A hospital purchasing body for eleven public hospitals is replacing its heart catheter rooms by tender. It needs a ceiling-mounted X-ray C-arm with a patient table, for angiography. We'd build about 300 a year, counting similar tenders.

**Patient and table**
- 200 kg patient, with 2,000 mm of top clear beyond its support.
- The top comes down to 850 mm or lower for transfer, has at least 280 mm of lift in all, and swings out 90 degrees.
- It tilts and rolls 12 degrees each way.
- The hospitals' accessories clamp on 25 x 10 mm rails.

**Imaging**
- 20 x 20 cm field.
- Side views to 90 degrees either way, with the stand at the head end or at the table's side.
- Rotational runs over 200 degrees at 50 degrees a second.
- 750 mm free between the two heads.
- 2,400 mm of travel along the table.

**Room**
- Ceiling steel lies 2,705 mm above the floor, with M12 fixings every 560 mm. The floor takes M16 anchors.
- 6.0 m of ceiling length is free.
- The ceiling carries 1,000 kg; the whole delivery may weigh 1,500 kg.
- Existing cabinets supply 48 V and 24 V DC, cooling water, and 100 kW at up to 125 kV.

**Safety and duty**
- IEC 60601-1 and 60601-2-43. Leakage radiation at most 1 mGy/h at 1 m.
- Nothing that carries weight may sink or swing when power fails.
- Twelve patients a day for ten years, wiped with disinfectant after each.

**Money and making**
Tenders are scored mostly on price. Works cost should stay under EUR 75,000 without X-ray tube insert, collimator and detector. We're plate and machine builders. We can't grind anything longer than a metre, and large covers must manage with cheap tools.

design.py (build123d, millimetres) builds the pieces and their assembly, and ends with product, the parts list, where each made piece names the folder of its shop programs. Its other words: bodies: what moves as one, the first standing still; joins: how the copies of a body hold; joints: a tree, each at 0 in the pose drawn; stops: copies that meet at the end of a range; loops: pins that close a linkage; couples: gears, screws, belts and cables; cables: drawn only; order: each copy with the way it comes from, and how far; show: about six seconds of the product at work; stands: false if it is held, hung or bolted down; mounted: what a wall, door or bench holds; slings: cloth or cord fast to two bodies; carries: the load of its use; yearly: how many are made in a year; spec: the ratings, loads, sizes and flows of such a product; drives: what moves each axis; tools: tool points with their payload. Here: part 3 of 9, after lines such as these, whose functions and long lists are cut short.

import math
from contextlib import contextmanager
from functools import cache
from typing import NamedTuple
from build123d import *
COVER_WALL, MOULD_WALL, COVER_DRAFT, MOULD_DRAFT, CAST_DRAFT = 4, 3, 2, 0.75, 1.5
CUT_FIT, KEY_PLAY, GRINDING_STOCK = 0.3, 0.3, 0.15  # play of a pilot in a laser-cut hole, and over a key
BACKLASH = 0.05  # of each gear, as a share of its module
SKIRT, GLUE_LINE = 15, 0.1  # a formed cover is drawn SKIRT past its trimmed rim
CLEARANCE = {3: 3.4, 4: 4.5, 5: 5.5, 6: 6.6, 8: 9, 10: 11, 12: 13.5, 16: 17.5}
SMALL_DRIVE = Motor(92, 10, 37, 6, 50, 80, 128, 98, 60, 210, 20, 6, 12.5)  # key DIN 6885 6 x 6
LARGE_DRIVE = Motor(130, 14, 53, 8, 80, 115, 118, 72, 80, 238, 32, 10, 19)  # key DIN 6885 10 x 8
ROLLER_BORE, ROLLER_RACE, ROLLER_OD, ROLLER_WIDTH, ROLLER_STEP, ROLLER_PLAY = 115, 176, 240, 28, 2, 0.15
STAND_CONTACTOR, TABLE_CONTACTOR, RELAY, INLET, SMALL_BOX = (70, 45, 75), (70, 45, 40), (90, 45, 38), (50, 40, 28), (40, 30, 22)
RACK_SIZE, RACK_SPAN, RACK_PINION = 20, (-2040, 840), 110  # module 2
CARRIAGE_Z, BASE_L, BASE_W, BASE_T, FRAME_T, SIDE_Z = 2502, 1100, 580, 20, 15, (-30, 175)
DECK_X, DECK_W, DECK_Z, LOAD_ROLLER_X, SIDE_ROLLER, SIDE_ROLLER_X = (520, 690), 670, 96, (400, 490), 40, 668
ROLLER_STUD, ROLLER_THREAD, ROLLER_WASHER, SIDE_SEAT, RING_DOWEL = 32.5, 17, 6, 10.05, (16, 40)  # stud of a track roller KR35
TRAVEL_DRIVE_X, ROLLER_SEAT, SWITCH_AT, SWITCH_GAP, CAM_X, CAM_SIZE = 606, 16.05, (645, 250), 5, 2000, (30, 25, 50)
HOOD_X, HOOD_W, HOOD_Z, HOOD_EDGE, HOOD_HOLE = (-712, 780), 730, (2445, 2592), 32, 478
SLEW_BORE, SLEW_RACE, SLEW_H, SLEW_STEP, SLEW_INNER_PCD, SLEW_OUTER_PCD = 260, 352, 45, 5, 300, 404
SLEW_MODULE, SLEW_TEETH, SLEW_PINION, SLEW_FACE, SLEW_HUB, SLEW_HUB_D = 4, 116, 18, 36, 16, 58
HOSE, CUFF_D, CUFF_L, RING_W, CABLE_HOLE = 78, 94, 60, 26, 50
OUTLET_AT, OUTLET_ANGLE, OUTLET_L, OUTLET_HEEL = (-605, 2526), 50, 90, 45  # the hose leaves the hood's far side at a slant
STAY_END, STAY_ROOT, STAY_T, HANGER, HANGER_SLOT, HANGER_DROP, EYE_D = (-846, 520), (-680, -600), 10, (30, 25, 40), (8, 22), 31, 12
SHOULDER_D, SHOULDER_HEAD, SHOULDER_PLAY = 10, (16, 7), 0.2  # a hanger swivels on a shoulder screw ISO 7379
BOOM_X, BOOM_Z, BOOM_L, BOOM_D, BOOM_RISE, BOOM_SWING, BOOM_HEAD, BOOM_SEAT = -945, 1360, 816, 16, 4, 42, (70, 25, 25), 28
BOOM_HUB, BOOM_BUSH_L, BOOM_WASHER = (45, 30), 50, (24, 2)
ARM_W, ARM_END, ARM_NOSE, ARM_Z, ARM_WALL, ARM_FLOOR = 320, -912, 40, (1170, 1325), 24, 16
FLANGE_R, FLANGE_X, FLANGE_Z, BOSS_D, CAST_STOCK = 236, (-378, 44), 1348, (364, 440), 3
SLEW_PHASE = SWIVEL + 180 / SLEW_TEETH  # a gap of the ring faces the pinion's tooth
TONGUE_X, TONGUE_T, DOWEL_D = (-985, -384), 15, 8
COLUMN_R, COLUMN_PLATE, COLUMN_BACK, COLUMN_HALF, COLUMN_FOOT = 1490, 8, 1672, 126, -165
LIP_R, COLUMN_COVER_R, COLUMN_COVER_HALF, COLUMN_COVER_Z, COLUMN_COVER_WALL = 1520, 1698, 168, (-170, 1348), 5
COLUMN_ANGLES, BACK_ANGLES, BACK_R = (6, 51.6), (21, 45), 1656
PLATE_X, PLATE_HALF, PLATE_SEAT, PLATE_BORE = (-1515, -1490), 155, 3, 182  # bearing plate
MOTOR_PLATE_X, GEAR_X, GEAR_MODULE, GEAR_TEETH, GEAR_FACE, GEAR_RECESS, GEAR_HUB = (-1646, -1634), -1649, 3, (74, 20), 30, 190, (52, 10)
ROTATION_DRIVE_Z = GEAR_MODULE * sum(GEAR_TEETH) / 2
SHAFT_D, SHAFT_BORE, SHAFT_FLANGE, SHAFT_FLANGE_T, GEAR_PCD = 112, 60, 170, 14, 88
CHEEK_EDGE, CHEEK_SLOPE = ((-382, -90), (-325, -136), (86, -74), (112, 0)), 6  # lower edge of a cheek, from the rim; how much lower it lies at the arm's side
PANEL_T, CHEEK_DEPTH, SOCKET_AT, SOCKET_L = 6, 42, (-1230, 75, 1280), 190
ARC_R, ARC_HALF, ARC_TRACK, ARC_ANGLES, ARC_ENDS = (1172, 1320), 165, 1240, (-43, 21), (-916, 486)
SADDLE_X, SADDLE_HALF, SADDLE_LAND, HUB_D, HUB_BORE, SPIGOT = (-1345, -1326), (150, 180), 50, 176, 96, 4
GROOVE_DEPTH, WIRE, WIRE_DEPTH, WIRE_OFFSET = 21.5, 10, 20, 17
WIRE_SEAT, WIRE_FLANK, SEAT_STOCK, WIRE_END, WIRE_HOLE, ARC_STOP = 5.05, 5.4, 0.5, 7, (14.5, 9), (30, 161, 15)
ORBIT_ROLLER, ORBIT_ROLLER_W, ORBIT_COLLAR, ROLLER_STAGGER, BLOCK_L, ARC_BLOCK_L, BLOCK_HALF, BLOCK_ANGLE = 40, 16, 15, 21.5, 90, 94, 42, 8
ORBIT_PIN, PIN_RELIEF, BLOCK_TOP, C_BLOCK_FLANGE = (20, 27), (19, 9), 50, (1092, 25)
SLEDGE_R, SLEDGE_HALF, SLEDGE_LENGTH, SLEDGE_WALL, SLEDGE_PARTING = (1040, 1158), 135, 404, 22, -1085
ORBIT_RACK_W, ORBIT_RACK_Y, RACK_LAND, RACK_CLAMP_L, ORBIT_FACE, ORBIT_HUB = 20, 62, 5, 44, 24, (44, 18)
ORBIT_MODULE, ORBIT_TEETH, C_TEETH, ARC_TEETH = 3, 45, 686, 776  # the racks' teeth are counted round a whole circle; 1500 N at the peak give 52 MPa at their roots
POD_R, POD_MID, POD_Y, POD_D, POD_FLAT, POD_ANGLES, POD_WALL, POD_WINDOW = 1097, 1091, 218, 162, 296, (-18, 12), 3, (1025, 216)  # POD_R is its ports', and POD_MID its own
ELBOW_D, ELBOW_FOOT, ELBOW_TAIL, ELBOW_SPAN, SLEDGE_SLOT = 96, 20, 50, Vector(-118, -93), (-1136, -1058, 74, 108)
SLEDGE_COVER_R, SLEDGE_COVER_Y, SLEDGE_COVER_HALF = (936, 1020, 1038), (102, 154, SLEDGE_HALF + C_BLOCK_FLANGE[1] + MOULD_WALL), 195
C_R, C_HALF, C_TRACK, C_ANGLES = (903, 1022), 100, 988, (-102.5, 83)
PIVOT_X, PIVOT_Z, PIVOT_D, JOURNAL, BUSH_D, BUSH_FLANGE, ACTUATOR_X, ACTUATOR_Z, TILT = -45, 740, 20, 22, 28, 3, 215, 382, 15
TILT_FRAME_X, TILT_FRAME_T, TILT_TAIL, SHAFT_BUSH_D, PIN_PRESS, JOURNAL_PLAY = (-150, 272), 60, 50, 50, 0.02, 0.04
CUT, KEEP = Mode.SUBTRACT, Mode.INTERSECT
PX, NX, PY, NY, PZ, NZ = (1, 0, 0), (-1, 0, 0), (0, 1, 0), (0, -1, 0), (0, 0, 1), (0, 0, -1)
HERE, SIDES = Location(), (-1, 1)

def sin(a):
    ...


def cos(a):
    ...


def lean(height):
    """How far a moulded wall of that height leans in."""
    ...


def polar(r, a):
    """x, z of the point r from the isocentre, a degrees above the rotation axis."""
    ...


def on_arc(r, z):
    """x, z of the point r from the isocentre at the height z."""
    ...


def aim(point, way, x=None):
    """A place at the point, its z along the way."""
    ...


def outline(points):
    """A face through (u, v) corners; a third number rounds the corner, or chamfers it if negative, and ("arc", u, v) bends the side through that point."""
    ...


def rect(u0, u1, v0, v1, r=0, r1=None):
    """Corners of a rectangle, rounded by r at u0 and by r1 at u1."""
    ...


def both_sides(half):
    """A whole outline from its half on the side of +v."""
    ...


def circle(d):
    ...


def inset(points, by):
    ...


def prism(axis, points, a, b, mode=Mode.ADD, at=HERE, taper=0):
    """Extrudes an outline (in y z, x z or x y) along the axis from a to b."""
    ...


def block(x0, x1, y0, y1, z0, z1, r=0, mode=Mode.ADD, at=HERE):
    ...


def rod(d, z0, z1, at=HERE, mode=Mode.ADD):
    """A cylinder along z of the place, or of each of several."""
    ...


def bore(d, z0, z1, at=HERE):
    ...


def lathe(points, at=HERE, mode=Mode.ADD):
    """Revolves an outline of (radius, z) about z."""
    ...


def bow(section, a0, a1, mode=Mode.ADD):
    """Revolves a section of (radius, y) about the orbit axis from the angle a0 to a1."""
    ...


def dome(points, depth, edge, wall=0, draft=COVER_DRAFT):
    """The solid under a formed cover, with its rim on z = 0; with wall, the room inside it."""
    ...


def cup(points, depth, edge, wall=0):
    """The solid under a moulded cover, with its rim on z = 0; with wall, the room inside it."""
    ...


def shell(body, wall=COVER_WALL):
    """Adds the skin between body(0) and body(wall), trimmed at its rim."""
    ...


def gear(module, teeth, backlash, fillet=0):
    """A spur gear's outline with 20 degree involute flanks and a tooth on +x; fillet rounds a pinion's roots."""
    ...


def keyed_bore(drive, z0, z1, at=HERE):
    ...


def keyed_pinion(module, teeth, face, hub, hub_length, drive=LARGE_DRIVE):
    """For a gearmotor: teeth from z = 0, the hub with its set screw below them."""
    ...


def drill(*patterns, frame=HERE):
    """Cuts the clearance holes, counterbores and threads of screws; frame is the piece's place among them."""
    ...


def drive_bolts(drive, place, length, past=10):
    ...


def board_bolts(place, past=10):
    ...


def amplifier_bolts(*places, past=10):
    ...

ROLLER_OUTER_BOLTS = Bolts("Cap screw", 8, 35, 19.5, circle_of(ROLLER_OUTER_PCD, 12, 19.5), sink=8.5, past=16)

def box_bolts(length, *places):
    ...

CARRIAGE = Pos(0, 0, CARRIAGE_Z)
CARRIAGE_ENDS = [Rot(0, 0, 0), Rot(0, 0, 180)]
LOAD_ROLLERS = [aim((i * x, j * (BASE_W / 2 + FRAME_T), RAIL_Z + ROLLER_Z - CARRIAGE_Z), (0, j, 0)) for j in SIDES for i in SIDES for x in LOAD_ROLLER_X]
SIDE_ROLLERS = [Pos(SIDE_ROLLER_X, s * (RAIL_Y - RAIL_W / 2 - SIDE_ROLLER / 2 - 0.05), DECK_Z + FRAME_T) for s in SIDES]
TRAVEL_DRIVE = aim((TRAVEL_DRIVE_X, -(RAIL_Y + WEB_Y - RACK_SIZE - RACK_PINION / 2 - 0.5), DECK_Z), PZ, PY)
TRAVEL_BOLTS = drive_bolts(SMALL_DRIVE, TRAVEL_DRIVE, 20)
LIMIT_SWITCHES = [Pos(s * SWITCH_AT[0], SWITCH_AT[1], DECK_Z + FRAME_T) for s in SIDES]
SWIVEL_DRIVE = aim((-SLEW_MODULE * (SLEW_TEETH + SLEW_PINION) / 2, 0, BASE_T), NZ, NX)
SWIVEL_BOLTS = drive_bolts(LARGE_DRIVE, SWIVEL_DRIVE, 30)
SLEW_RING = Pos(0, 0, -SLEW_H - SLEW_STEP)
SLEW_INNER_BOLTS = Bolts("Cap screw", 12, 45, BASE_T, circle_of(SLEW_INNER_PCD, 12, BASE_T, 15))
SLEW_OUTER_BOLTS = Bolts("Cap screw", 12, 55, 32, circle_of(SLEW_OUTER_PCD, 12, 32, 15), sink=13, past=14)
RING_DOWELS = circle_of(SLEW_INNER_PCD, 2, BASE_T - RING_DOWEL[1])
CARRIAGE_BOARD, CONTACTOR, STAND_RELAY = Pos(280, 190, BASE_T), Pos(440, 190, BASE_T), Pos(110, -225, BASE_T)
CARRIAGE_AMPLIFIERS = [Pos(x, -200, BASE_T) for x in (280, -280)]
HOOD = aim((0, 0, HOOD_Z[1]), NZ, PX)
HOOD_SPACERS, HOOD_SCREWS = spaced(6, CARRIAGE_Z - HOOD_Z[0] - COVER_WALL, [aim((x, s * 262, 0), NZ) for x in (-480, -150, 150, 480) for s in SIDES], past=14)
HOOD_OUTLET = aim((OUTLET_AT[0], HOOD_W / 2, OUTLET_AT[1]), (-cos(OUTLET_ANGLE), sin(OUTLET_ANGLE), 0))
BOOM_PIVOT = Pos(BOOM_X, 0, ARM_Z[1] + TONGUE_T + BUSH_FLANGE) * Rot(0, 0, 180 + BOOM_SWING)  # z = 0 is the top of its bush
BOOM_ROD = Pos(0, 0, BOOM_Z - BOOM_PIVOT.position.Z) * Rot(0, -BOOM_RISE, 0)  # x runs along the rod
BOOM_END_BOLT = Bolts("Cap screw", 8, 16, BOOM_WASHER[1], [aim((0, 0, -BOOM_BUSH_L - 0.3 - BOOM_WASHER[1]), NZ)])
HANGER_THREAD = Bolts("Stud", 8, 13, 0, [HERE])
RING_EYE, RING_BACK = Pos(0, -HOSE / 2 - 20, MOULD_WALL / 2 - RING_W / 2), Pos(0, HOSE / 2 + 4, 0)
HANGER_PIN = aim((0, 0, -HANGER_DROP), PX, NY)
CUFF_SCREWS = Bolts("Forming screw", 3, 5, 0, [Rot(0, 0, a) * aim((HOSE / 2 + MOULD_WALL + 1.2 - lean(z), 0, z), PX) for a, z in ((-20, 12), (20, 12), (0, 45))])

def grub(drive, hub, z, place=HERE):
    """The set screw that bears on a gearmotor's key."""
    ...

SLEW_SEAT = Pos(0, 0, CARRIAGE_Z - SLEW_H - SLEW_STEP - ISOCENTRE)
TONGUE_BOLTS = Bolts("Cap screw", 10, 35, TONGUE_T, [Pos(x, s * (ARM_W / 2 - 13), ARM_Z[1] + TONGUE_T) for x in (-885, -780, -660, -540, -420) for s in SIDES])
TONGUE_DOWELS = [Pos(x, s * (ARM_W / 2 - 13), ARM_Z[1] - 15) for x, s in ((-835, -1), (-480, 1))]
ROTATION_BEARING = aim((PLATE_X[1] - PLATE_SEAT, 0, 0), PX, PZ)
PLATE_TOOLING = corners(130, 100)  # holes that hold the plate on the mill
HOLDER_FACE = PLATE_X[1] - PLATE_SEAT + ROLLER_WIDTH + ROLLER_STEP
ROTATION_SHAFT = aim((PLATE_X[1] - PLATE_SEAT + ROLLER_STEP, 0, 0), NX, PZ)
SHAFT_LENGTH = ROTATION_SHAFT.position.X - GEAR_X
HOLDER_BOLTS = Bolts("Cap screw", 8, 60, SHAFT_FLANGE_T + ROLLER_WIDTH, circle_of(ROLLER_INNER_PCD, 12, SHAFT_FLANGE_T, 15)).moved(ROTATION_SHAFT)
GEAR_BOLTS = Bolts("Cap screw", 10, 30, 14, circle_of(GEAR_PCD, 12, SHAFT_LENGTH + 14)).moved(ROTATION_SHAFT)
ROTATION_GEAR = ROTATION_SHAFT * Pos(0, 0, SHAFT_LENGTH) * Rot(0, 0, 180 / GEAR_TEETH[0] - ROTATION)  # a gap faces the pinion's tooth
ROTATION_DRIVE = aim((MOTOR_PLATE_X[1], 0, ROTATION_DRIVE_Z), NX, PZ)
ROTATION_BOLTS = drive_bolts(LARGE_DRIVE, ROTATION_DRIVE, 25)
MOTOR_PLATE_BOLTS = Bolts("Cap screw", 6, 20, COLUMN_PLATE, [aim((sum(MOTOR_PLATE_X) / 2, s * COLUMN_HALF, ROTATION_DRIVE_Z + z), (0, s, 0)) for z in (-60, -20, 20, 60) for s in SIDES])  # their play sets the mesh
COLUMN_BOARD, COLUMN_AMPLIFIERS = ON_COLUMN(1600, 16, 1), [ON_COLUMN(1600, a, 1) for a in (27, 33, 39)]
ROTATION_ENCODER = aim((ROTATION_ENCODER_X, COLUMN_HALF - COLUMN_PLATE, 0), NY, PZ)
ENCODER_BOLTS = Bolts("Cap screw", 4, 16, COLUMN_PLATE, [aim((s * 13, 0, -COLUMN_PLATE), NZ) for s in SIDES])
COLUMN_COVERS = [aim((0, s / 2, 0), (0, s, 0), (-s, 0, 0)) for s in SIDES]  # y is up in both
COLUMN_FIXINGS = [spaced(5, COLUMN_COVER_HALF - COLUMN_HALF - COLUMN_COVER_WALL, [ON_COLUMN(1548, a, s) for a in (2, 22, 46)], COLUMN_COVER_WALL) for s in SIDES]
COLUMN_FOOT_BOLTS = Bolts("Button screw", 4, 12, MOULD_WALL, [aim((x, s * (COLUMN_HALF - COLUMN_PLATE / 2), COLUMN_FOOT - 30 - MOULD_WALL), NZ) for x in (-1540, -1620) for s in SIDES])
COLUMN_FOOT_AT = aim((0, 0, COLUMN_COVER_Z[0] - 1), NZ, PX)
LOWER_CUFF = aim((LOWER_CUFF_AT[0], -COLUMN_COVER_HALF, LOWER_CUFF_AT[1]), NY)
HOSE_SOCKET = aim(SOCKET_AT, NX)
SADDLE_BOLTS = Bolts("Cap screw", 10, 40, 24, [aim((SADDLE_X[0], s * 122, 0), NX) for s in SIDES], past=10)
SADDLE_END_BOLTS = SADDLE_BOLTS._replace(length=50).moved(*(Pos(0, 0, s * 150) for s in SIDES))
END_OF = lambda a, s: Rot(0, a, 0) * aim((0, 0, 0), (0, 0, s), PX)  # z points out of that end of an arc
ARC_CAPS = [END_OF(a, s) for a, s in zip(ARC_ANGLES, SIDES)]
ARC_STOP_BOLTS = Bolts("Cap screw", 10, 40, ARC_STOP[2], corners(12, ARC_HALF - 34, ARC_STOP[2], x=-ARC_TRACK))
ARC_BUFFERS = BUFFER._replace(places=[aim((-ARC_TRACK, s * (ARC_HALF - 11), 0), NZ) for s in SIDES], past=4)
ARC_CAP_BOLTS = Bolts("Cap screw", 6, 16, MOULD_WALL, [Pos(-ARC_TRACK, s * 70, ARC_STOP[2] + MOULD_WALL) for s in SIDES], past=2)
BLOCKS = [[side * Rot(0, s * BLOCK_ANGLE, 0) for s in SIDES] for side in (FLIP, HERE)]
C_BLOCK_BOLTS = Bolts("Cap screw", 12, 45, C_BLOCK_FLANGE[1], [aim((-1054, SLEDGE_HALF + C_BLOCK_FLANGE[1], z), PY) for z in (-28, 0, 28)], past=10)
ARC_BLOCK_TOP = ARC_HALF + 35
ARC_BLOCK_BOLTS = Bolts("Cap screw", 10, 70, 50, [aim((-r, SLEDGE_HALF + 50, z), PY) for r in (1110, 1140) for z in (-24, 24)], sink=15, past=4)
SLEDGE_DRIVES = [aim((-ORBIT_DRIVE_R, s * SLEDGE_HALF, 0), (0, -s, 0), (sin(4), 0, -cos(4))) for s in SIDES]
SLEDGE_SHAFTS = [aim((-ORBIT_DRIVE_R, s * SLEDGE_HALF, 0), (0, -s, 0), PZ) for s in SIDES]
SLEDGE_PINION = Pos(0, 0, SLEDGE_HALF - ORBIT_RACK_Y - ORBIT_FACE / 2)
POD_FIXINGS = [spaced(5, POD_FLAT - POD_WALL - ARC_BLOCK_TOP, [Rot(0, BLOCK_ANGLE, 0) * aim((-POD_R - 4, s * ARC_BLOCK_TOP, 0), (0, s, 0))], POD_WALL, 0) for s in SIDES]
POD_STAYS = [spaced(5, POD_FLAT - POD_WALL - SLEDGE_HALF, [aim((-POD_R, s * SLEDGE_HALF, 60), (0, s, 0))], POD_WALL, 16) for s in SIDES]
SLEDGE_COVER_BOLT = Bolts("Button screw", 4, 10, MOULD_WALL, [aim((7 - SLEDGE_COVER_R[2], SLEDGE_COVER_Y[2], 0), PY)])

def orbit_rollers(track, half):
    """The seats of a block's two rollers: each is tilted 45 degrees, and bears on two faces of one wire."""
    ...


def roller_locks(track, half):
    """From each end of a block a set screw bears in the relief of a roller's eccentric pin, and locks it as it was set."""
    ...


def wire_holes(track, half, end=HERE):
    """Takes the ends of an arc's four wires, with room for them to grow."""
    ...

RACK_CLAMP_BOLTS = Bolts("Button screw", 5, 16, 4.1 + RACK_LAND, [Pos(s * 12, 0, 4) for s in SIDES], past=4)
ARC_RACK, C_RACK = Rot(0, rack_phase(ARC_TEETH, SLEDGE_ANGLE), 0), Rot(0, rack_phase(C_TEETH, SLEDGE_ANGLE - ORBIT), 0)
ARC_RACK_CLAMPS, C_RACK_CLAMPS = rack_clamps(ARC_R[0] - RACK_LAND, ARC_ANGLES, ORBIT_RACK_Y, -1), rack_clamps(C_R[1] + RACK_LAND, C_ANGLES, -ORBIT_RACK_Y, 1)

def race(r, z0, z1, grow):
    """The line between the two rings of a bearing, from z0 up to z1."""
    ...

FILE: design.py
# ======== Carriage ========
def make_carriage_base():
    with BuildPart() as part:
        block(-BASE_L / 2, BASE_L / 2, -BASE_W / 2, BASE_W / 2, 0, BASE_T)
        bore(SLEW_BORE - 20, 0, BASE_T)
        block(230, 500, -130, 110, 0, BASE_T, 40, CUT)
        block(-500, -370, -130, 130, 0, BASE_T, 40, CUT)
        bore(LARGE_DRIVE.pilot + CUT_FIT, 0, BASE_T, SWIVEL_DRIVE)
        drill(SLEW_INNER_BOLTS, SWIVEL_BOLTS, HOOD_SPACERS, board_bolts(CARRIAGE_BOARD, 16)[0], amplifier_bolts(*CARRIAGE_AMPLIFIERS, past=16), box_bolts(70, CONTACTOR), box_bolts(RELAY[0], STAND_RELAY))
        bore(RING_DOWEL[0], 0, RING_DOWEL[1], RING_DOWELS)
    return part.part


def make_carriage_side():
    (z0, z1), x = SIDE_Z, BASE_L / 2
    with BuildPart() as part:
        prism("y", [(-x, z0, 10), (x, z0, 10), (x, z1, 15), (340, z1, 15), (270, 95, 40), (-270, 95, 40), (-340, z1, 15), (-x, z1, 15)], -FRAME_T / 2, FRAME_T / 2)
        bore(ROLLER_SEAT, -FRAME_T, FRAME_T, [aim((p.position.X, 0, p.position.Z), PY) for p in LOAD_ROLLERS[:4]])
    return part.part


def make_carriage_rib():
    with BuildPart() as part:
        prism("x", rect(-BASE_W / 2, BASE_W / 2, BASE_T, DECK_Z), DECK_X[0] + 6, DECK_X[0] + 6 + FRAME_T)
        for s in SIDES:  # cable ways
            prism("x", rect(s * 190 - 60, s * 190 + 60, 38, 78, 18), DECK_X[0], DECK_X[1], CUT)
    return part.part


def make_carriage_deck():
    (x0, x1), neck = DECK_X, BASE_L / 2 + 1
    with BuildPart() as part:
        prism("z", both_sides([(x0, BASE_W / 2), (neck, BASE_W / 2), (neck, DECK_W / 2 + 15, 5), (x1, DECK_W / 2 + 15, 5)]), DECK_Z, DECK_Z + FRAME_T)
        bore(SMALL_DRIVE.pilot + CUT_FIT, 0, FRAME_T, TRAVEL_DRIVE)
        bore(SIDE_SEAT, -FRAME_T, 0, SIDE_ROLLERS)
        drill(TRAVEL_BOLTS, box_bolts(50, LIMIT_SWITCHES[1], CARRIAGE_ENDS[1] * LIMIT_SWITCHES[0]))
    return part.part


def make_nut(d, flats, height):
    with BuildPart() as part:
        prism("z", [(flats / 2 / cos(30) * cos(a), flats / 2 / cos(30) * sin(a)) for a in range(0, 360, 60)], 0, height)
        bore(d, 0, height)
    return part.part


def make_travel_pinion():
    with BuildPart() as part:
        rod(RACK_PINION, 0, RACK_SIZE)
        rod(36, -16, 0)
        keyed_bore(SMALL_DRIVE, -16, RACK_SIZE)
        drill(grub(SMALL_DRIVE, 36, -8))
    return part.part


def make_slewing_ring_outer():
    with BuildPart() as part:
        prism("z", gear(SLEW_MODULE, SLEW_TEETH, SLEW_MODULE * BACKLASH), 0, SLEW_H)
        lathe([(0, 0), *race(SLEW_RACE / 2, 0, SLEW_H, 0.03), (0, SLEW_H)], mode=CUT)
        drill(SLEW_OUTER_BOLTS, frame=Rot(0, 0, SLEW_PHASE))
    return part.part


def make_slewing_ring_inner():
    top = SLEW_H + SLEW_STEP
    with BuildPart() as part:
        lathe([*race(SLEW_RACE / 2, 0, SLEW_H, -0.03), (SLEW_RACE / 2 - 0.03, top), (SLEW_BORE / 2, top), (SLEW_BORE / 2, 0)])
        bore(SLEW_RACE, 0, SLEW_STEP)
        drill(SLEW_INNER_BOLTS, frame=SLEW_RING)
        bore(RING_DOWEL[0] + 0.05, -2, RING_DOWEL[1], [SLEW_RING.inverse() * p for p in RING_DOWELS])
    return part.part


def make_swivel_pinion():
    return keyed_pinion(SLEW_MODULE, SLEW_PINION, SLEW_FACE, SLEW_HUB_D, SLEW_HUB)


@cache
def hood_body(wall):
    """z = 0 is the rim under the rails, and z runs down."""
    return dome(rect(*HOOD_X, -HOOD_W / 2, HOOD_W / 2, 45), HOOD_Z[1] - HOOD_Z[0], HOOD_EDGE, wall)


def hood_opening():
    return circle(HOOD_HOLE)


def hood_half(side):
    with BuildPart() as part:
        shell(hood_body)
        split(bisect_by=Plane((side, 0, 0), z_dir=(side, 0, 0)))
        prism("z", hood_opening(), 0, 200, CUT)
        drill(HOOD_SCREWS.moved(CARRIAGE), frame=HOOD)
        bore(CABLE_HOLE, -40, 30, HOOD.inverse() * HOOD_OUTLET)
    return part.part


def make_carriage_head_cover():
    return hood_half(-1)


def make_carriage_foot_cover():
    return hood_half(1)


def make_hose_cuff():
    """Bonded over a cable hole; the hose ends in it, and three screws catch in its corrugation."""
    r, hose, t, d = CUFF_D / 2, HOSE / 2 + 0.5, MOULD_WALL, lean(CUFF_L)
    with BuildPart() as part:
        lathe([(CABLE_HOLE / 2, GLUE_LINE), (r, GLUE_LINE), (r, t), (hose + t + 0.6, t), (hose + t + 0.6 - d, CUFF_L), (hose + d, CUFF_L), (hose, t), (CABLE_HOLE / 2, t)])
        drill(CUFF_SCREWS)
    return part.part


def make_hose_ring():
    """A ring round a hose; it hangs by a wide eye, so that it can lean and turn with the hose."""
    r, t, half = HOSE / 2, MOULD_WALL + 1, RING_W / 2
    with BuildPart() as part:
        lathe([(r, -half), (r + t, -half), (r + t - lean(RING_W), half), (r + lean(RING_W), half)])
        prism("z", [(-16, -r + 1), (-10, -r - 30, 8), (10, -r - 30, 8), (16, -r + 1), (0, -r - 1)], -half, MOULD_WALL - half)
        bore(EYE_D, -half, half, RING_EYE * Pos(0, (EYE_D - DOWEL_D) / 2 - 0.05, 0))
    return part.part


def hose_outlet_body(wall):
    r = HOSE / 2 + 0.5 + MOULD_WALL - wall
    with BuildPart() as part:
        lathe([(0, OUTLET_L), (r, OUTLET_L), (r + lean(OUTLET_L + OUTLET_HEEL), -OUTLET_HEEL), (0, -OUTLET_HEEL)])
    return part.part


def make_hose_outlet():
    """Bonded to the hood's far side; the ceiling hose starts in it."""
    with BuildPart() as part:
        add(hose_outlet_body(0))
        add([hose_outlet_body(MOULD_WALL), HOOD_OUTLET.inverse() * HOOD * hood_body(0)], mode=CUT)
    return part.part


def make_hose_stay():
    """Welded to the carriage's deck; it reaches out under the far rail, beside the travel stop, and carries the first ring."""
    (x0, x1), (x, y), root, top = STAY_ROOT, STAY_END, DECK_W / 2 + 15, DECK_Z + FRAME_T
    with BuildPart() as part:
        prism("z", [(x0, root), (x1, root), (x1, root + 50, 30), (x + 6, y + 22, 16), (x - 24, y + 22, 16), (x - 24, y - 16, 16), (x0, root + 45, 20)], top - STAY_T, top)
        bore(SHOULDER_D, top - STAY_T, top, Pos(*STAY_END))
    return part.part


def hanger_section():
    (length, _, height), (gap, depth) = HANGER, HANGER_SLOT
    half = [(length / 2, 0, 1), (length / 2, -height, 3), (gap / 2, -height, 1), (gap / 2, depth - height, 1)]
    return half + [(-x, z, r) for x, z, r in half[::-1]]


def make_ring_hanger():
    """A fork in which a hose ring's eye swings on a pin."""
    with BuildPart() as part:
        prism("y", hanger_section(), -HANGER[1] / 2, HANGER[1] / 2)
        bore(DOWEL_D, -HANGER[0], HANGER[0], HANGER_PIN)
        drill(HANGER_THREAD)
    return part.part


def make_shoulder_screw(grip):
    """z = 0 is the shoulder's end, which the thread draws down on the hanger."""
    (d, height), z = SHOULDER_HEAD, grip + SHOULDER_PLAY + 0.02
    with BuildPart() as part:
        rod(HANGER_THREAD.d, -HANGER_THREAD.length, 0)
        lathe([(0, 0), (SHOULDER_D / 2 - 0.02, 0), (SHOULDER_D / 2 - 0.02, z), (d / 2, z), (d / 2, z + height, -0.8), (0, z + height)])
        prism("z", [(2.9 * cos(a), 2.9 * sin(a)) for a in range(0, 360, 60)], z + height - 4, z + height, CUT)
    return part.part

def make_boom_bush():
    """A flanged bronze bush, pressed into the column's tongue; z = 0 is the flange's top."""
    r, seat = JOURNAL / 2 + 0.03, BUSH_D / 2 + PIN_PRESS
    with BuildPart() as part:
        lathe([(r, 0), (seat + 4, 0), (seat + 4, -BUSH_FLANGE), (seat, -BUSH_FLANGE), (seat, -BOOM_BUSH_L, -0.5), (r, -BOOM_BUSH_L)])
    return part.part


def boom_hub_blank():
    (d, height), r, end = BOOM_HUB, (JOURNAL - JOURNAL_PLAY) / 2, -BOOM_BUSH_L - 0.3
    with BuildPart() as part:
        lathe([(0, height), (d / 2, height, -1), (d / 2, 0), (r, 0), (r, end, -1), (0, end)])
    return part.part


def make_boom_hub():
    """Turns in the bush, so that the boom trails the hose while the stand swivels."""
    with BuildPart() as part:
        add(boom_hub_blank())
        bore(BOOM_D, -BOOM_HUB[0], BOOM_HUB[0], BOOM_ROD * aim((0, 0, 0), PX))
        drill(BOOM_END_BOLT)
    return part.part


def make_boom_washer():
    with BuildPart() as part:
        lathe(rect(4.2, BOOM_WASHER[0] / 2, 0, BOOM_WASHER[1]))
    return part.part


def make_boom_rod():
    with BuildPart() as part:
        rod(BOOM_D, -BOOM_HUB[0] / 2, BOOM_L - BOOM_HEAD[0] + 20 + BOOM_SEAT, aim((0, 0, 0), PX))
    return part.part


def make_boom_head():
    """Carries the second ring's hanger."""
    length, width, height = BOOM_HEAD
    with BuildPart() as part:
        block(20 - length, 20, -width / 2, width / 2, -height / 2, height / 2)
        bore(BOOM_D, 0, BOOM_SEAT + 1, aim((20 - length, 0, 0), PX))
        bore(SHOULDER_D, -height, height)
    return part.part


# ======== Top arm and column ========
def arm_plan(end, by=0):
    r = ARM_W / 2 - by
    return [(end, -r), (ARM_NOSE, -r), ("arc", ARM_NOSE + r, 0), (ARM_NOSE, r), (end, r)]


def flange_plan(out=0):
    """Round at the nose, and narrowing to the tail."""
    (tail, x), half, r = FLANGE_X, ARM_W / 2 + CHEEK_DEPTH, FLANGE_R + out
    flare = math.degrees(math.asin((FLANGE_R - half) / (x - tail)))
    edge = (x - r * sin(flare), r * cos(flare))
    return [(tail - out, -half - out, 12 + out), (edge[0], -edge[1]), ("arc", x + r, 0), edge, (tail - out, half + out, 12 + out)]


@cache
def top_arm_outside(stock=0):
    """The casting before it is cored; stock is left on the rim and the bearing seat."""
    z0, z1 = ARM_Z
    with BuildPart() as part:
        prism("z", arm_plan(ARM_END), z1, z0, taper=CAST_DRAFT)
        fillet(part.faces().sort_by(Axis.Z)[0].edges(), 5)
        if stock:
            prism("z", arm_plan(ARM_END), z1, z1 + stock, taper=CAST_DRAFT)
        seat, (r0, r1) = SLEW_SEAT.position.Z + stock, (d / 2 for d in BOSS_D)
        prism("z", flange_plan(), z1, FLANGE_Z, taper=CAST_DRAFT)
        lathe([(r0 - 5, FLANGE_Z - 1), (r1 + 5, FLANGE_Z - 1), (r1 + 5, FLANGE_Z), (r1 + 1, FLANGE_Z, -2), (r1, seat), (r0, seat), (r0 - 1, FLANGE_Z, -2), (r0 - 5, FLANGE_Z)])
    return part.part


@cache
def top_arm_room():
    """The cored channel, open at the column's end, under the tongue and into the bearing's bore."""
    half = ARM_W / 2 - ARM_WALL
    with BuildPart() as part:
        prism("z", arm_plan(ARM_END - 60, ARM_WALL), ARM_Z[1], ARM_Z[0] + ARM_FLOOR, taper=CAST_DRAFT)
        fillet(part.faces().sort_by(Axis.Z)[0].edges(), 10)
        prism("z", rect(ARM_END - 60, FLANGE_X[0] - 10, -half, half), ARM_Z[1], ARM_Z[1] + 50, taper=CAST_DRAFT)
        lathe([(0, ARM_Z[1]), (110, ARM_Z[1]), (107, FLANGE_Z + 60), (0, FLANGE_Z + 60)])
    return part.part


def make_top_arm():
    with BuildPart() as part:
        add(top_arm_outside())
        add(top_arm_room(), mode=CUT)
        drill(SLEW_OUTER_BOLTS._replace(past=0, length=50).moved(SLEW_SEAT), TONGUE_BOLTS)
        bore(DOWEL_D, 0, 20, TONGUE_DOWELS)
    return part.part


def make_column_tongue():
    (x0, x1), z = TONGUE_X, ARM_Z[1]
    with BuildPart() as part:
        block(x0, x1, -ARM_W / 2 + 2, ARM_W / 2 - 2, z, z + TONGUE_T, 8)
        drill(TONGUE_BOLTS)
        bore(DOWEL_D, 0, 40, TONGUE_DOWELS)
        bore(BUSH_D, -BOOM_BUSH_L, 0, BOOM_PIVOT)
    return part.part


def make_dowel(d, length):
    with BuildPart() as part:
        lathe([(0, 0), (d / 2 - 1, 0), (d / 2, 1), (d / 2, length - 1), (d / 2 - 1, length), (0, length)])
    return part.part


def make_column_side():
    inner, top, plate = COLUMN_R + COLUMN_PLATE, ARM_Z[1], PLATE_X[0]
    knee = ARM_Z[0] + ARM_FLOOR + 14
    with BuildPart() as part:
        prism("y", [(plate, COLUMN_FOOT - 30), (plate, PLATE_HALF), on_arc(inner, PLATE_HALF), ("arc", *polar(inner, 30)), on_arc(inner, knee), (-760, knee, 60), (-470, top - 40, 20), (-470, top),
                    on_arc(COLUMN_BACK, top), ("arc", *polar(COLUMN_BACK, 25)), (*on_arc(COLUMN_BACK, COLUMN_FOOT - 30), 10)], -COLUMN_PLATE / 2, COLUMN_PLATE / 2)
        bore(70, -10, 10, [Rot(0, a, 0) * aim((-1600, 0, 0), PY) for a in (21, 44)] + [LOWER_CUFF * Pos(0, 0, -COLUMN_COVER_HALF)])  # cable ways
        for s in SIDES:
            frame = Pos(0, s * (COLUMN_HALF - COLUMN_PLATE / 2), 0)
            drill(COLUMN_FIXINGS[s > 0][0], COLUMN_FOOT_BOLTS, MOTOR_PLATE_BOLTS, frame=frame)
        drill(board_bolts(COLUMN_BOARD)[0], amplifier_bolts(*COLUMN_AMPLIFIERS), ENCODER_BOLTS.moved(ROTATION_ENCODER), frame=frame)
    return part.part


def make_column_face():
    with BuildPart() as part:
        bow(rect(COLUMN_R, COLUMN_R + COLUMN_PLATE, -ARM_W / 2, ARM_W / 2), *COLUMN_ANGLES)
    return part.part


def make_column_back():
    half = COLUMN_HALF - COLUMN_PLATE
    with BuildPart() as part:
        bow(rect(BACK_R, BACK_R + COLUMN_PLATE, -half, half), *BACK_ANGLES)
    return part.part


def make_column_lip():
    with BuildPart() as part:
        bow(rect(COLUMN_R + COLUMN_PLATE, LIP_R, -COLUMN_PLATE / 2, COLUMN_PLATE / 2), *COLUMN_ANGLES)
    return part.part


def make_bearing_plate():
    with BuildPart() as part:
        prism("x", rect(-ARM_W / 2, ARM_W / 2, COLUMN_FOOT, PLATE_HALF, 6), *PLATE_X)
        bore(PLATE_BORE, -40, 0, ROTATION_BEARING)
        bore(ROLLER_OD + ROLLER_PLAY, 0, 10, ROTATION_BEARING)
        bore(CLEARANCE[6], -40, 10, [ROTATION_BEARING * p for p in PLATE_TOOLING])
        drill(ROLLER_OUTER_BOLTS.moved(ROTATION_BEARING))
    return part.part


def make_rotation_shaft():
    """Flange on z = 0; a spigot at each end centres it in the bearing and the gear."""
    r, b, f, end = SHAFT_D / 2, SHAFT_BORE / 2, SHAFT_FLANGE / 2, SHAFT_LENGTH
    spigot = ROLLER_BORE / 2 - 0.02
    with BuildPart() as part:
        lathe([(b, -6), (spigot - 1, -6), (spigot, -5), (spigot, 0), (f, 0), (f, SHAFT_FLANGE_T), (r, SHAFT_FLANGE_T, 3), (r, end), (b + 4.96, end), (b + 4.96, end + 5), (b + 4, end + 6), (b, end + 6)])
        drill(HOLDER_BOLTS, GEAR_BOLTS, frame=ROTATION_SHAFT)
    return part.part


def make_rotation_gear():
    with BuildPart() as part:
        prism("z", gear(GEAR_MODULE, GEAR_TEETH[0], GEAR_MODULE * BACKLASH), 0, GEAR_FACE)
        bore(SHAFT_BORE + 10, 0, GEAR_FACE)
        bore(GEAR_RECESS, GEAR_BOLTS.grip, GEAR_FACE)
        drill(GEAR_BOLTS, frame=ROTATION_GEAR)
    return part.part


def make_rotation_pinion():
    return keyed_pinion(GEAR_MODULE, GEAR_TEETH[1], GEAR_FACE, *GEAR_HUB)


def make_rotation_encoder():
    """Reads a magnetic tape on the shaft, which is not drawn"""
    with BuildPart() as part:
        block(-20, 20, -15, 15, 0, COLUMN_HALF - COLUMN_PLATE - SHAFT_D / 2 - 1, 3)
        drill(ENCODER_BOLTS)
    return part.part


def make_rotation_motor_plate():
    half = COLUMN_HALF - COLUMN_PLATE
    with BuildPart() as part:
        prism("x", rect(-half, half, ROTATION_DRIVE_Z - 75, ROTATION_DRIVE_Z + 75), *MOTOR_PLATE_X)
        bore(LARGE_DRIVE.pilot + CUT_FIT, 0, 20, ROTATION_DRIVE)
        drill(ROTATION_BOLTS, MOTOR_PLATE_BOLTS)
    return part.part


@cache
def column_cover_body(side, wall):
    """Drawn longer and wider than the cover, which is trimmed from it."""
    r0, r1, top, lean = LIP_R - 100 + wall, COLUMN_COVER_R - wall, COLUMN_COVER_HALF - 0.5 - wall, sin(COVER_DRAFT) / cos(COVER_DRAFT)
    section = [(r0 - SKIRT * lean, -SKIRT), (r1 + SKIRT * lean, -SKIRT), (r1 - top * lean, top, 18 - wall), (r0 + top * lean, top, 18 - wall)]
    with BuildPart() as part:
        revolve((Rot(0, 0, 90 - side * 99) * Plane.XZ.location) * outline(section), Axis((0, 0, 0), (0, 0, side)), 66)
    return part.part


def column_cover_waste(side):
    at = lambda p: (-side * p[0], p[1])
    (z0, z1), r = COLUMN_COVER_Z, LIP_R + 1.5
    return outline([at(on_arc(r, z0 - 20)), ("arc", *at(polar(r, 25))), at((*on_arc(r, 1200),)), at((-990, z1 + 20)), at((-300, z1 + 20)), at((-300, z0 - 20))])


def column_cover(side):
    frame = COLUMN_COVERS[side > 0]
    with BuildPart() as part:
        shell(lambda wall: column_cover_body(side, wall), COLUMN_COVER_WALL)
        block(-2000, 2000, *COLUMN_COVER_Z, 0, 200, mode=KEEP)
        prism("z", column_cover_waste(side), 0, 200, CUT)
        drill(COLUMN_FIXINGS[side > 0][1], frame=frame)
        bore(CABLE_HOLE, -170 if side > 0 else -10, 10, frame.inverse() * (HOSE_SOCKET if side > 0 else LOWER_CUFF))
    return part.part


def make_column_near_cover():
    return column_cover(-1)


def make_column_far_cover():
    return column_cover(1)


def hose_socket_body(wall):
    r = HOSE / 2 + 0.5 + MOULD_WALL - wall
    with BuildPart() as part:
        lathe([(0, 0), (r, 0), (r + lean(SOCKET_L), -SOCKET_L), (0, -SOCKET_L)], HOSE_SOCKET)
    return part.part


def make_hose_socket():
    """Bonded to the column's back, whose curve it follows; the hose from the carriage ends in it."""
    with BuildPart() as part:
        add(hose_socket_body(0))
        add([hose_socket_body(MOULD_WALL), COLUMN_COVERS[1] * column_cover_body(1, 0)], mode=CUT)
    return part.part


def column_foot_body(wall):
    """z = 0 is its rim, and z runs down."""
    top, half = COLUMN_FOOT_AT.position.Z, COLUMN_COVER_HALF
    return cup(rect(on_arc(COLUMN_COVER_R, top)[0], PLATE_X[1], -half, half, 22, 8), top - COLUMN_FOOT + 30 + MOULD_WALL, 6, wall)


def make_column_foot():
    with BuildPart() as part:
        shell(column_foot_body, MOULD_WALL)
        drill(COLUMN_FOOT_BOLTS, frame=COLUMN_FOOT_AT)
    return part.part


def make_arm_panel():
    """Bonded to the near side of the top arm; the far one is its copy turned over."""
    with BuildPart() as part:
        prism("z", [(-932, -124, 3), (-362, -124, 2), (-385, -104, 20), (-387, 22, 3), (-982, 22, 3)], 0, PANEL_T)
    return part.part


@cache
def cheek_body(side, wall):
    """Half of the skin round the flange, which runs on down the arm's side as a cheek; z = 0 is the flange's underside."""
    top, skin, y0, y1 = FLANGE_Z - ARM_Z[1], MOULD_WALL + GLUE_LINE, ARM_W / 2 - 60, FLANGE_R + 12
    (heel, toe, chin, throat), end = CHEEK_EDGE, FLANGE_X[1] + FLANGE_R + 30
    def profile(y, drop):
        edge = [(heel[0] - 20, top + 20), (heel[0] - 20, heel[1] + 15 - drop), (toe[0], toe[1] - drop / 3, 40), (chin[0] + drop, chin[1] - drop, 26), (throat[0] + drop, -skin + 2, 20), (end, -skin + 2), (end, top + 20)]
        return Plane.XZ.offset(-side * y) * inset(edge, wall)
    with BuildPart() as part:
        loft([profile(y0, CHEEK_SLOPE), profile(y1, 0)], ruled=True)
        block(heel[0] - 20, end, -y1, y1, wall - skin, top + 20)
        prism("z", flange_plan(skin + 1 - wall), top, -170, KEEP, taper=MOULD_DRAFT)
    return part.part


def cheek_clearance(side):
    """What a cheek leaves free: the arm, and the other half."""
    top = FLANGE_Z - ARM_Z[1]
    with BuildPart() as part:
        prism("z", arm_plan(FLANGE_X[0] - 40, -1.2), top, -170, taper=CAST_DRAFT)
        prism("z", rect(FLANGE_X[0] - 40, 320, *sorted((side * 0.6, -side * 280))), top, -170, taper=MOULD_DRAFT)
    return part.part


def arm_cheek(side):
    """Bonded under the flange."""
    with BuildPart() as part:
        add(cheek_body(side, 0))
        add([cheek_body(side, MOULD_WALL), cheek_clearance(side)], mode=CUT)
    return part.part


def make_arm_near_cheek():
    return arm_cheek(-1)


def make_arm_far_cheek():
    return arm_cheek(1)


# ======== Holder, guide arc and sledge ========
@cache
def holder_casting():
    """A saddle with two lands for the guide arc, and a hollow hub to the bearing."""
    (x0, x1), (y, z), hub, r = SADDLE_X, SADDLE_HALF, aim((0, 0, 0), NX), HUB_D / 2
    face = SPIGOT + CAST_STOCK - HOLDER_FACE
    with BuildPart() as part:
        prism("x", rect(-y, y, -z, z, 20), x0, x1, taper=CAST_DRAFT)
        for s in SIDES:
            prism("x", rect(*sorted((s * (y - 6), s * (y - 4 - SADDLE_LAND))), -z + 6, z - 6, 16), x1, -1306, taper=CAST_DRAFT)
        fillet([e for e in part.edges() if abs(e.center().X - x1) < 0.01 and abs(e.center().Y) < y - 3 and abs(e.center().Z) < z - 3 and e not in part.faces().filter_by(Axis.X).sort_by(SortBy.AREA)[-2].outer_wire().edges()], 3)
        lathe([(0, -x0), (r + 14, -x0), ("arc", r + 7, 3 - x0), (r + 4, 10 - x0), (r, face), (0, face)], hub)
        lathe([(0, -x1), (HUB_BORE / 2 + 0.5, -x1), (HUB_BORE / 2, -x0), (HUB_BORE / 2 + 4, face), (0, face)], hub, CUT)
    return part.part


def make_holder():
    hub = aim((HOLDER_FACE, 0, 0), NX)
    with BuildPart() as part:
        add(holder_casting())
        lathe([(ROLLER_BORE / 2 - 0.02, 0), (HUB_D, 0), (HUB_D, 20), (0, 20), (0, SPIGOT), (ROLLER_BORE / 2 - 0.02, SPIGOT)], hub, CUT)  # the spigot enters the bearing
        bore(2 * ARC_R[1], -200, 200, aim((0, 0, 0), PY))
        bore(CLEARANCE[10], -SADDLE_END_BOLTS.length, 0, SADDLE_BOLTS.places + SADDLE_END_BOLTS.places)
        drill(HOLDER_BOLTS)
    return part.part


def groove(track, half, stock):
    """The side groove of an arc, from its outer flank to its inner one; the seat of the square wire in each corner is milled, and stays bare."""
    seat, y = WIRE_SEAT - stock, half - WIRE_DEPTH
    at = lambda s, out: track + s * (WIRE_OFFSET + out)
    flank = lambda s: [(at(s, WIRE_FLANK), half, -0.8), (at(s, WIRE_FLANK), y + 1), (at(s, seat), y + 1), (at(s, seat), y - seat, -stock), (at(s, -seat), y - seat, -stock), (at(s, -seat), half - GROOVE_DEPTH)]
    return flank(1) + flank(-1)[::-1]


def arc_section(stock=0):
    return both_sides([(ARC_R[1], ARC_HALF, 10), *groove(ARC_TRACK, ARC_HALF, stock), (ARC_R[0], ARC_HALF, 14)])


def arc_voids():
    r0, r1, y = ARC_R[0] + 8, ARC_R[1] - 14, ARC_HALF
    void = [(r0, 4), (r1, 4), (r1, y - 9), (ARC_TRACK + 32, y - 9), (ARC_TRACK + 32, y - 44), (ARC_TRACK - 32, y - 44), (ARC_TRACK - 32, y - 9), (r0, y - 9)]
    return [[(r, s * v, -3.5) for r, v in void] for s in SIDES]


def make_guide_arc():
    with BuildPart() as part:
        bow(arc_section(), *ARC_ANGLES)
        for void in arc_voids():
            bow(void, ARC_ANGLES[0] - 1, ARC_ANGLES[1] + 1, CUT)
        drill(SADDLE_BOLTS, SADDLE_END_BOLTS, ARC_STOP_BOLTS.moved(*ARC_CAPS), RACK_CLAMP_BOLTS.moved(*ARC_RACK_CLAMPS))
    return part.part


def wire_angles(r, angles):
    """A wire stands out of both ends of its arc, into the pieces that close them."""
    return [a + s * round(math.degrees(WIRE_END / r), 2) for a, s in zip(angles, SIDES)]


def running_wire(r, angles):
    with BuildPart() as part:
        bow(rect(r - WIRE / 2, r + WIRE / 2, -WIRE / 2, WIRE / 2), *wire_angles(r, angles))
    return part.part


def make_arc_outer_wire():
    return running_wire(ARC_TRACK + WIRE_OFFSET, ARC_ANGLES)


def make_arc_inner_wire():
    return running_wire(ARC_TRACK - WIRE_OFFSET, ARC_ANGLES)


def make_arc_stop():
    """A steel bar across each end of the guide arc: it holds the wires' ends, and its buffers catch the sledge's rollers 8 mm past the range"""
    reach, half, t = ARC_STOP
    with BuildPart() as part:
        block(-ARC_TRACK - reach, -ARC_TRACK + reach, -half, half, 0, t, 4)
        wire_holes(ARC_TRACK, ARC_HALF)
        drill(ARC_STOP_BOLTS, ARC_BUFFERS, ARC_CAP_BOLTS)
    return part.part


@cache
def arc_cap_body(side, wall):
    """Closes an end of the guide arc, and is cut off level; each screw sits at the bottom of a well."""
    level = Plane(ARC_CAPS[side > 0].inverse() * aim((0, 0, ARC_ENDS[side > 0] - side * wall), (0, 0, -side)))
    with BuildPart() as part:
        prism("z", inset(rect(-ARC_R[1], -ARC_R[0], -ARC_HALF, ARC_HALF, 10, 14), wall), 0, 200, taper=MOULD_DRAFT)
        split(bisect_by=level)
        fillet([e for f in part.faces() if f.normal_at().dot(level.z_dir) < -0.999 for e in f.edges()], 4.5 - wall)
        for seat in ARC_CAP_BOLTS.places:
            lathe([(0, -wall), (7.5 + wall, -wall), (7.5 + wall + lean(150), 150), (0, 150)], seat, CUT)
    return part.part


def arc_cap(side):
    with BuildPart() as part:
        shell(lambda wall: arc_cap_body(side, wall), MOULD_WALL)
        drill(ARC_CAP_BOLTS)
    return part.part


def make_arc_lower_cap():
    return arc_cap(-1)


def make_arc_upper_cap():
    return arc_cap(1)


def rack_teeth(teeth, out, a0, a1):
    """x, z corners of the teeth whose middles lie between two angles, one of them on 0; out is 1 for outer teeth. On so large a circle the flanks are straight."""
    m, r, step = ORBIT_MODULE, ORBIT_MODULE * teeth / 2, 360 / teeth
    corner = lambda k, s, h: polar(r + out * h, k * step + s * math.degrees((m * (math.pi / 4 - BACKLASH / 2) - h * sin(20) / cos(20)) / r))
    return [corner(k, s, h) for k in range(math.ceil(a0 / step), math.floor(a1 / step) + 1) for s, h in ((-1, -1.25 * m), (-1, m), (1, m), (1, -1.25 * m))]


def rack_angles(angles, place):
    """A rack ends just short of its arc."""
    return [round(a - s * 0.3 - place.orientation.Y, 1) for a, s in zip(angles, SIDES)]


def rack_outline(teeth, out, back, angles):
    """A strip on the radius 'back', with a plain land at each end."""
    (a0, a1), root, top = angles, ORBIT_MODULE * (teeth - 2.5 * out) / 2, back + out * RACK_LAND
    land = lambda a, b: [polar(top, a), ("arc", *polar(top, (a + b) / 2)), polar(top, b)]
    return [*land(a0, a0 + 2.6), polar(root, a0 + 2.65), *rack_teeth(teeth, out, a0 + 3, a1 - 3), polar(root, a1 - 2.65), *land(a1 - 2.6, a1), polar(back, a1), ("arc", *polar(back, 0)), polar(back, a0)]


def make_arc_rack():
    """Inner teeth; it is bonded to the guide arc, and clamped on the plain land at each end"""
    with BuildPart() as part:
        prism("y", rack_outline(ARC_TEETH, -1, ARC_R[0], rack_angles(ARC_ANGLES, ARC_RACK)), ORBIT_RACK_Y - ORBIT_RACK_W / 2, ORBIT_RACK_Y + ORBIT_RACK_W / 2)
        bore(CLEARANCE[5], -12, 0, [ARC_RACK.inverse() * p for p in RACK_CLAMP_BOLTS.moved(*ARC_RACK_CLAMPS).places])
    return part.part


def make_rack_clamp():
    with BuildPart() as part:
        block(-RACK_CLAMP_L / 2, RACK_CLAMP_L / 2, -ORBIT_RACK_W / 2, ORBIT_RACK_W / 2, 0, 4, 3)
        drill(RACK_CLAMP_BOLTS)
    return part.part


def make_orbit_pinion():
    return keyed_pinion(ORBIT_MODULE, ORBIT_TEETH, ORBIT_FACE, *ORBIT_HUB, SMALL_DRIVE)


def make_orbit_roller():
    """Its V rides on the free corner of the square wire; the collar's face is on z = 0, and a key in the pin's end turns the eccentric."""
    r, mid, top = ORBIT_ROLLER / 2, ORBIT_COLLAR + ORBIT_ROLLER_W / 2, ORBIT_COLLAR + ORBIT_ROLLER_W
    root, rim = r + WIRE / 2 - WIRE * sin(45), r + 0.6
    pin, length, relief = ORBIT_PIN[0] / 2 - 0.01, ORBIT_PIN[1], PIN_RELIEF[0] / 2
    a, b = (-length / 2 + s * PIN_RELIEF[1] / 2 for s in SIDES)
    with BuildPart() as part:
        lathe([(0, -length), (pin - 1, -length), (pin, 1 - length), (pin, a), (relief, a), (relief, b), (pin, b), (pin, 0), (0, 0)])
        prism("z", [(4.6 * cos(k), 4.6 * sin(k)) for k in range(0, 360, 60)], -length, 6 - length, CUT)
        rod(26, 0, ORBIT_COLLAR)
        lathe([(0, ORBIT_COLLAR), (r - 3, ORBIT_COLLAR), (rim, mid - 3.5), (rim, mid - rim + root), (root, mid), (rim, mid + rim - root), (rim, mid + 3.5), (r - 3, top), (0, top)])
        bore(ORBIT_ROLLER - 12, top - 0.5, top)
    return part.part


@cache
def sledge_casting():
    """A frame of four walls, open toward the C and the guide arc."""
    y, z, x = SLEDGE_HALF + CAST_STOCK + 2, SLEDGE_LENGTH / 2, SLEDGE_PARTING
    with BuildPart() as part:
        for reach in (-80, 80):
            prism("x", rect(-y, y, -z, z, 6), x, x + reach, taper=CAST_DRAFT)
        for reach in (-80, 80):
            prism("x", rect(-SLEDGE_HALF + SLEDGE_WALL, SLEDGE_HALF - SLEDGE_WALL, -z + SLEDGE_WALL, z - SLEDGE_WALL, 14), x, x + reach, CUT, taper=-CAST_DRAFT)
        bow(rect(*SLEDGE_R, -200, 200), -15, 15, KEEP)
    return part.part


def make_sledge_frame():
    with BuildPart() as part:
        add(sledge_casting())
        block(-1200, -900, -SLEDGE_HALF, SLEDGE_HALF, -250, 250, mode=KEEP)
        bore(SMALL_DRIVE.pilot, 0, 30, SLEDGE_DRIVES)
        prism("y", rect(*SLEDGE_SLOT, 11), -SLEDGE_HALF, SLEDGE_HALF, CUT)  # cable way
        bore(9, 100, 250, [(p * SLEDGE_PINION * aim((0, 0, -9), PX)) for p in SLEDGE_SHAFTS])  # the key reaches the pinions' set screws
        drill(*(b.moved(*BLOCKS[0], *BLOCKS[1]) for b in (C_BLOCK_BOLTS, ARC_BLOCK_BOLTS)), *(drive_bolts(SMALL_DRIVE, p, 25) for p in SLEDGE_DRIVES), *(s[0] for s in POD_STAYS))
    return part.part


def vee(track, half):
    """The two slanted seats of a roller block, from the inner radius to the outer."""
    seat = orbit_rollers(track, half)[1].position
    x = on_arc(track, ROLLER_STAGGER)[0]
    apex = seat.Y + x - seat.X
    return [(x + BLOCK_HALF, half + 2, 1), (x + apex - half - 2, half + 2), (x, apex, 3), (x - apex + half + 2, half + 2)]


def c_block_section():
    v, back, (end, flange) = vee(C_TRACK, C_HALF), C_HALF + BLOCK_TOP, C_BLOCK_FLANGE
    top = SLEDGE_HALF + flange
    return [*v, (-SLEDGE_R[0] + 6, C_HALF + 2, 2), (-SLEDGE_R[0] + 6, SLEDGE_HALF, 4), (-end, SLEDGE_HALF, 1), (-end, top, 2), (-1022, top, 4), (-1014, back, 4), (v[0][0], back, 13)]


def arc_block_section():
    v, out, back = vee(ARC_TRACK, ARC_HALF), -ARC_TRACK - BLOCK_HALF, ARC_HALF + BLOCK_TOP
    return [(-1094, SLEDGE_HALF, 1), (-ARC_R[0] + 6, SLEDGE_HALF, 2), (-ARC_R[0] + 6, ARC_HALF + 2, 2), *v[1:], (out, ARC_HALF + 2, 1), (out, back, 13), (-1190, back, 6), (-1176, ARC_BLOCK_TOP, 6), (-1094, ARC_BLOCK_TOP, 4)]


def roller_seats(track, half, through):
    """Two reamed seats. The roller in the blind one is set on the bench; the other's seat is open, and it takes up the play on the arc."""
    for k, seat in enumerate(orbit_rollers(track, half)):
        bore(ORBIT_PIN[0], -70 if k == through else -ORBIT_PIN[1] - 1, 1, seat)
    drill(roller_locks(track, half))


def make_c_roller_block():
    with BuildPart() as part:
        prism("z", c_block_section(), -BLOCK_L / 2, BLOCK_L / 2)
        roller_seats(C_TRACK, C_HALF, 0)
        drill(C_BLOCK_BOLTS, SLEDGE_COVER_BOLT)
    return part.part


def make_arc_roller_block():
    with BuildPart() as part:
        prism("z", arc_block_section(), -ARC_BLOCK_L / 2, ARC_BLOCK_L / 2)
        roller_seats(ARC_TRACK, ARC_HALF, 1)
        drill(ARC_BLOCK_BOLTS, POD_FIXINGS[1][0].moved(Rot(0, -BLOCK_ANGLE, 0)))
    return part.part


@cache
def sledge_cover_body(wall, past=0):
    """Hides the C's rollers, and rises to a tongue that is screwed down under the pod; the room inside is open toward the sledge, and the mould's core runs on past that edge."""
    (r0, r1, r2), (y0, y1, y2) = SLEDGE_COVER_R, SLEDGE_COVER_Y
    with BuildPart() as part:
        bow([(r0 + wall, y0), (r2 - 1 + wall + past, y0), (r2 + wall + past, y2 - wall), (r1, y2 - wall), (r0 + wall + lean(y1 - y0), y1 - 0.9 * wall, 22 - wall)], -14, 14)
        prism("y", rect(-1100, -900, wall - SLEDGE_COVER_HALF, SLEDGE_COVER_HALF - wall), y0, 250, KEEP, taper=MOULD_DRAFT)
    return part.part


def make_sledge_cover():
    with BuildPart() as part:
        add(sledge_cover_body(0))
        add(sledge_cover_body(MOULD_WALL), mode=CUT)
        drill(SLEDGE_COVER_BOLT.moved(*BLOCKS[1]))
    return part.part

@cache
def pod_body(side, wall):
    r, flat = POD_D / 2 - wall, POD_FLAT - POD_Y - wall
    dx, shorter = math.sqrt(r * r - flat * flat), math.degrees(wall / POD_R)
    with BuildPart() as part:
        bow([(POD_MID - dx, side * (POD_Y + flat), 30), ("arc", POD_MID, side * (POD_Y - r)), (POD_MID + dx, side * (POD_Y + flat), 30)], POD_ANGLES[0] + shorter, POD_ANGLES[1] - shorter)
        fillet([e for f in part.faces().sort_by(Axis.Z, reverse=True).filter_by(GeomType.PLANE) if abs(f.normal_at().Y) < 0.5 for e in f.edges()], 9 - wall)
    return part.part


def pod_window():
    """Seen along y: the opening over the sledge, and the height to which it is cut."""
    r, z = POD_WINDOW
    return [(-1200, -z, 12), (*on_arc(r, -z), 12), ("arc", -r, 0), (*on_arc(r, z), 12), (-1200, z, 12)], ARC_BLOCK_TOP + 3


def pod_port(side):
    """The hose leaves the near pod at its upper end, and the far one at its lower end."""
    return END_OF(POD_ANGLES[side < 0], -side) * Pos(-POD_R, -POD_Y, 0)


def pod(side):
    window, top = pod_window()
    with BuildPart() as part:
        add(pod_body(side, 0))
        add(pod_body(side, POD_WALL), mode=CUT)
        prism("y", window, 0, side * top, CUT)
        drill(POD_FIXINGS[side > 0][1], POD_STAYS[side > 0][1])
        bore(CABLE_HOLE, -10, 10, pod_port(side))
    return part.part


def make_near_pod():
    return pod(-1)


def make_far_pod():
    return pod(1)
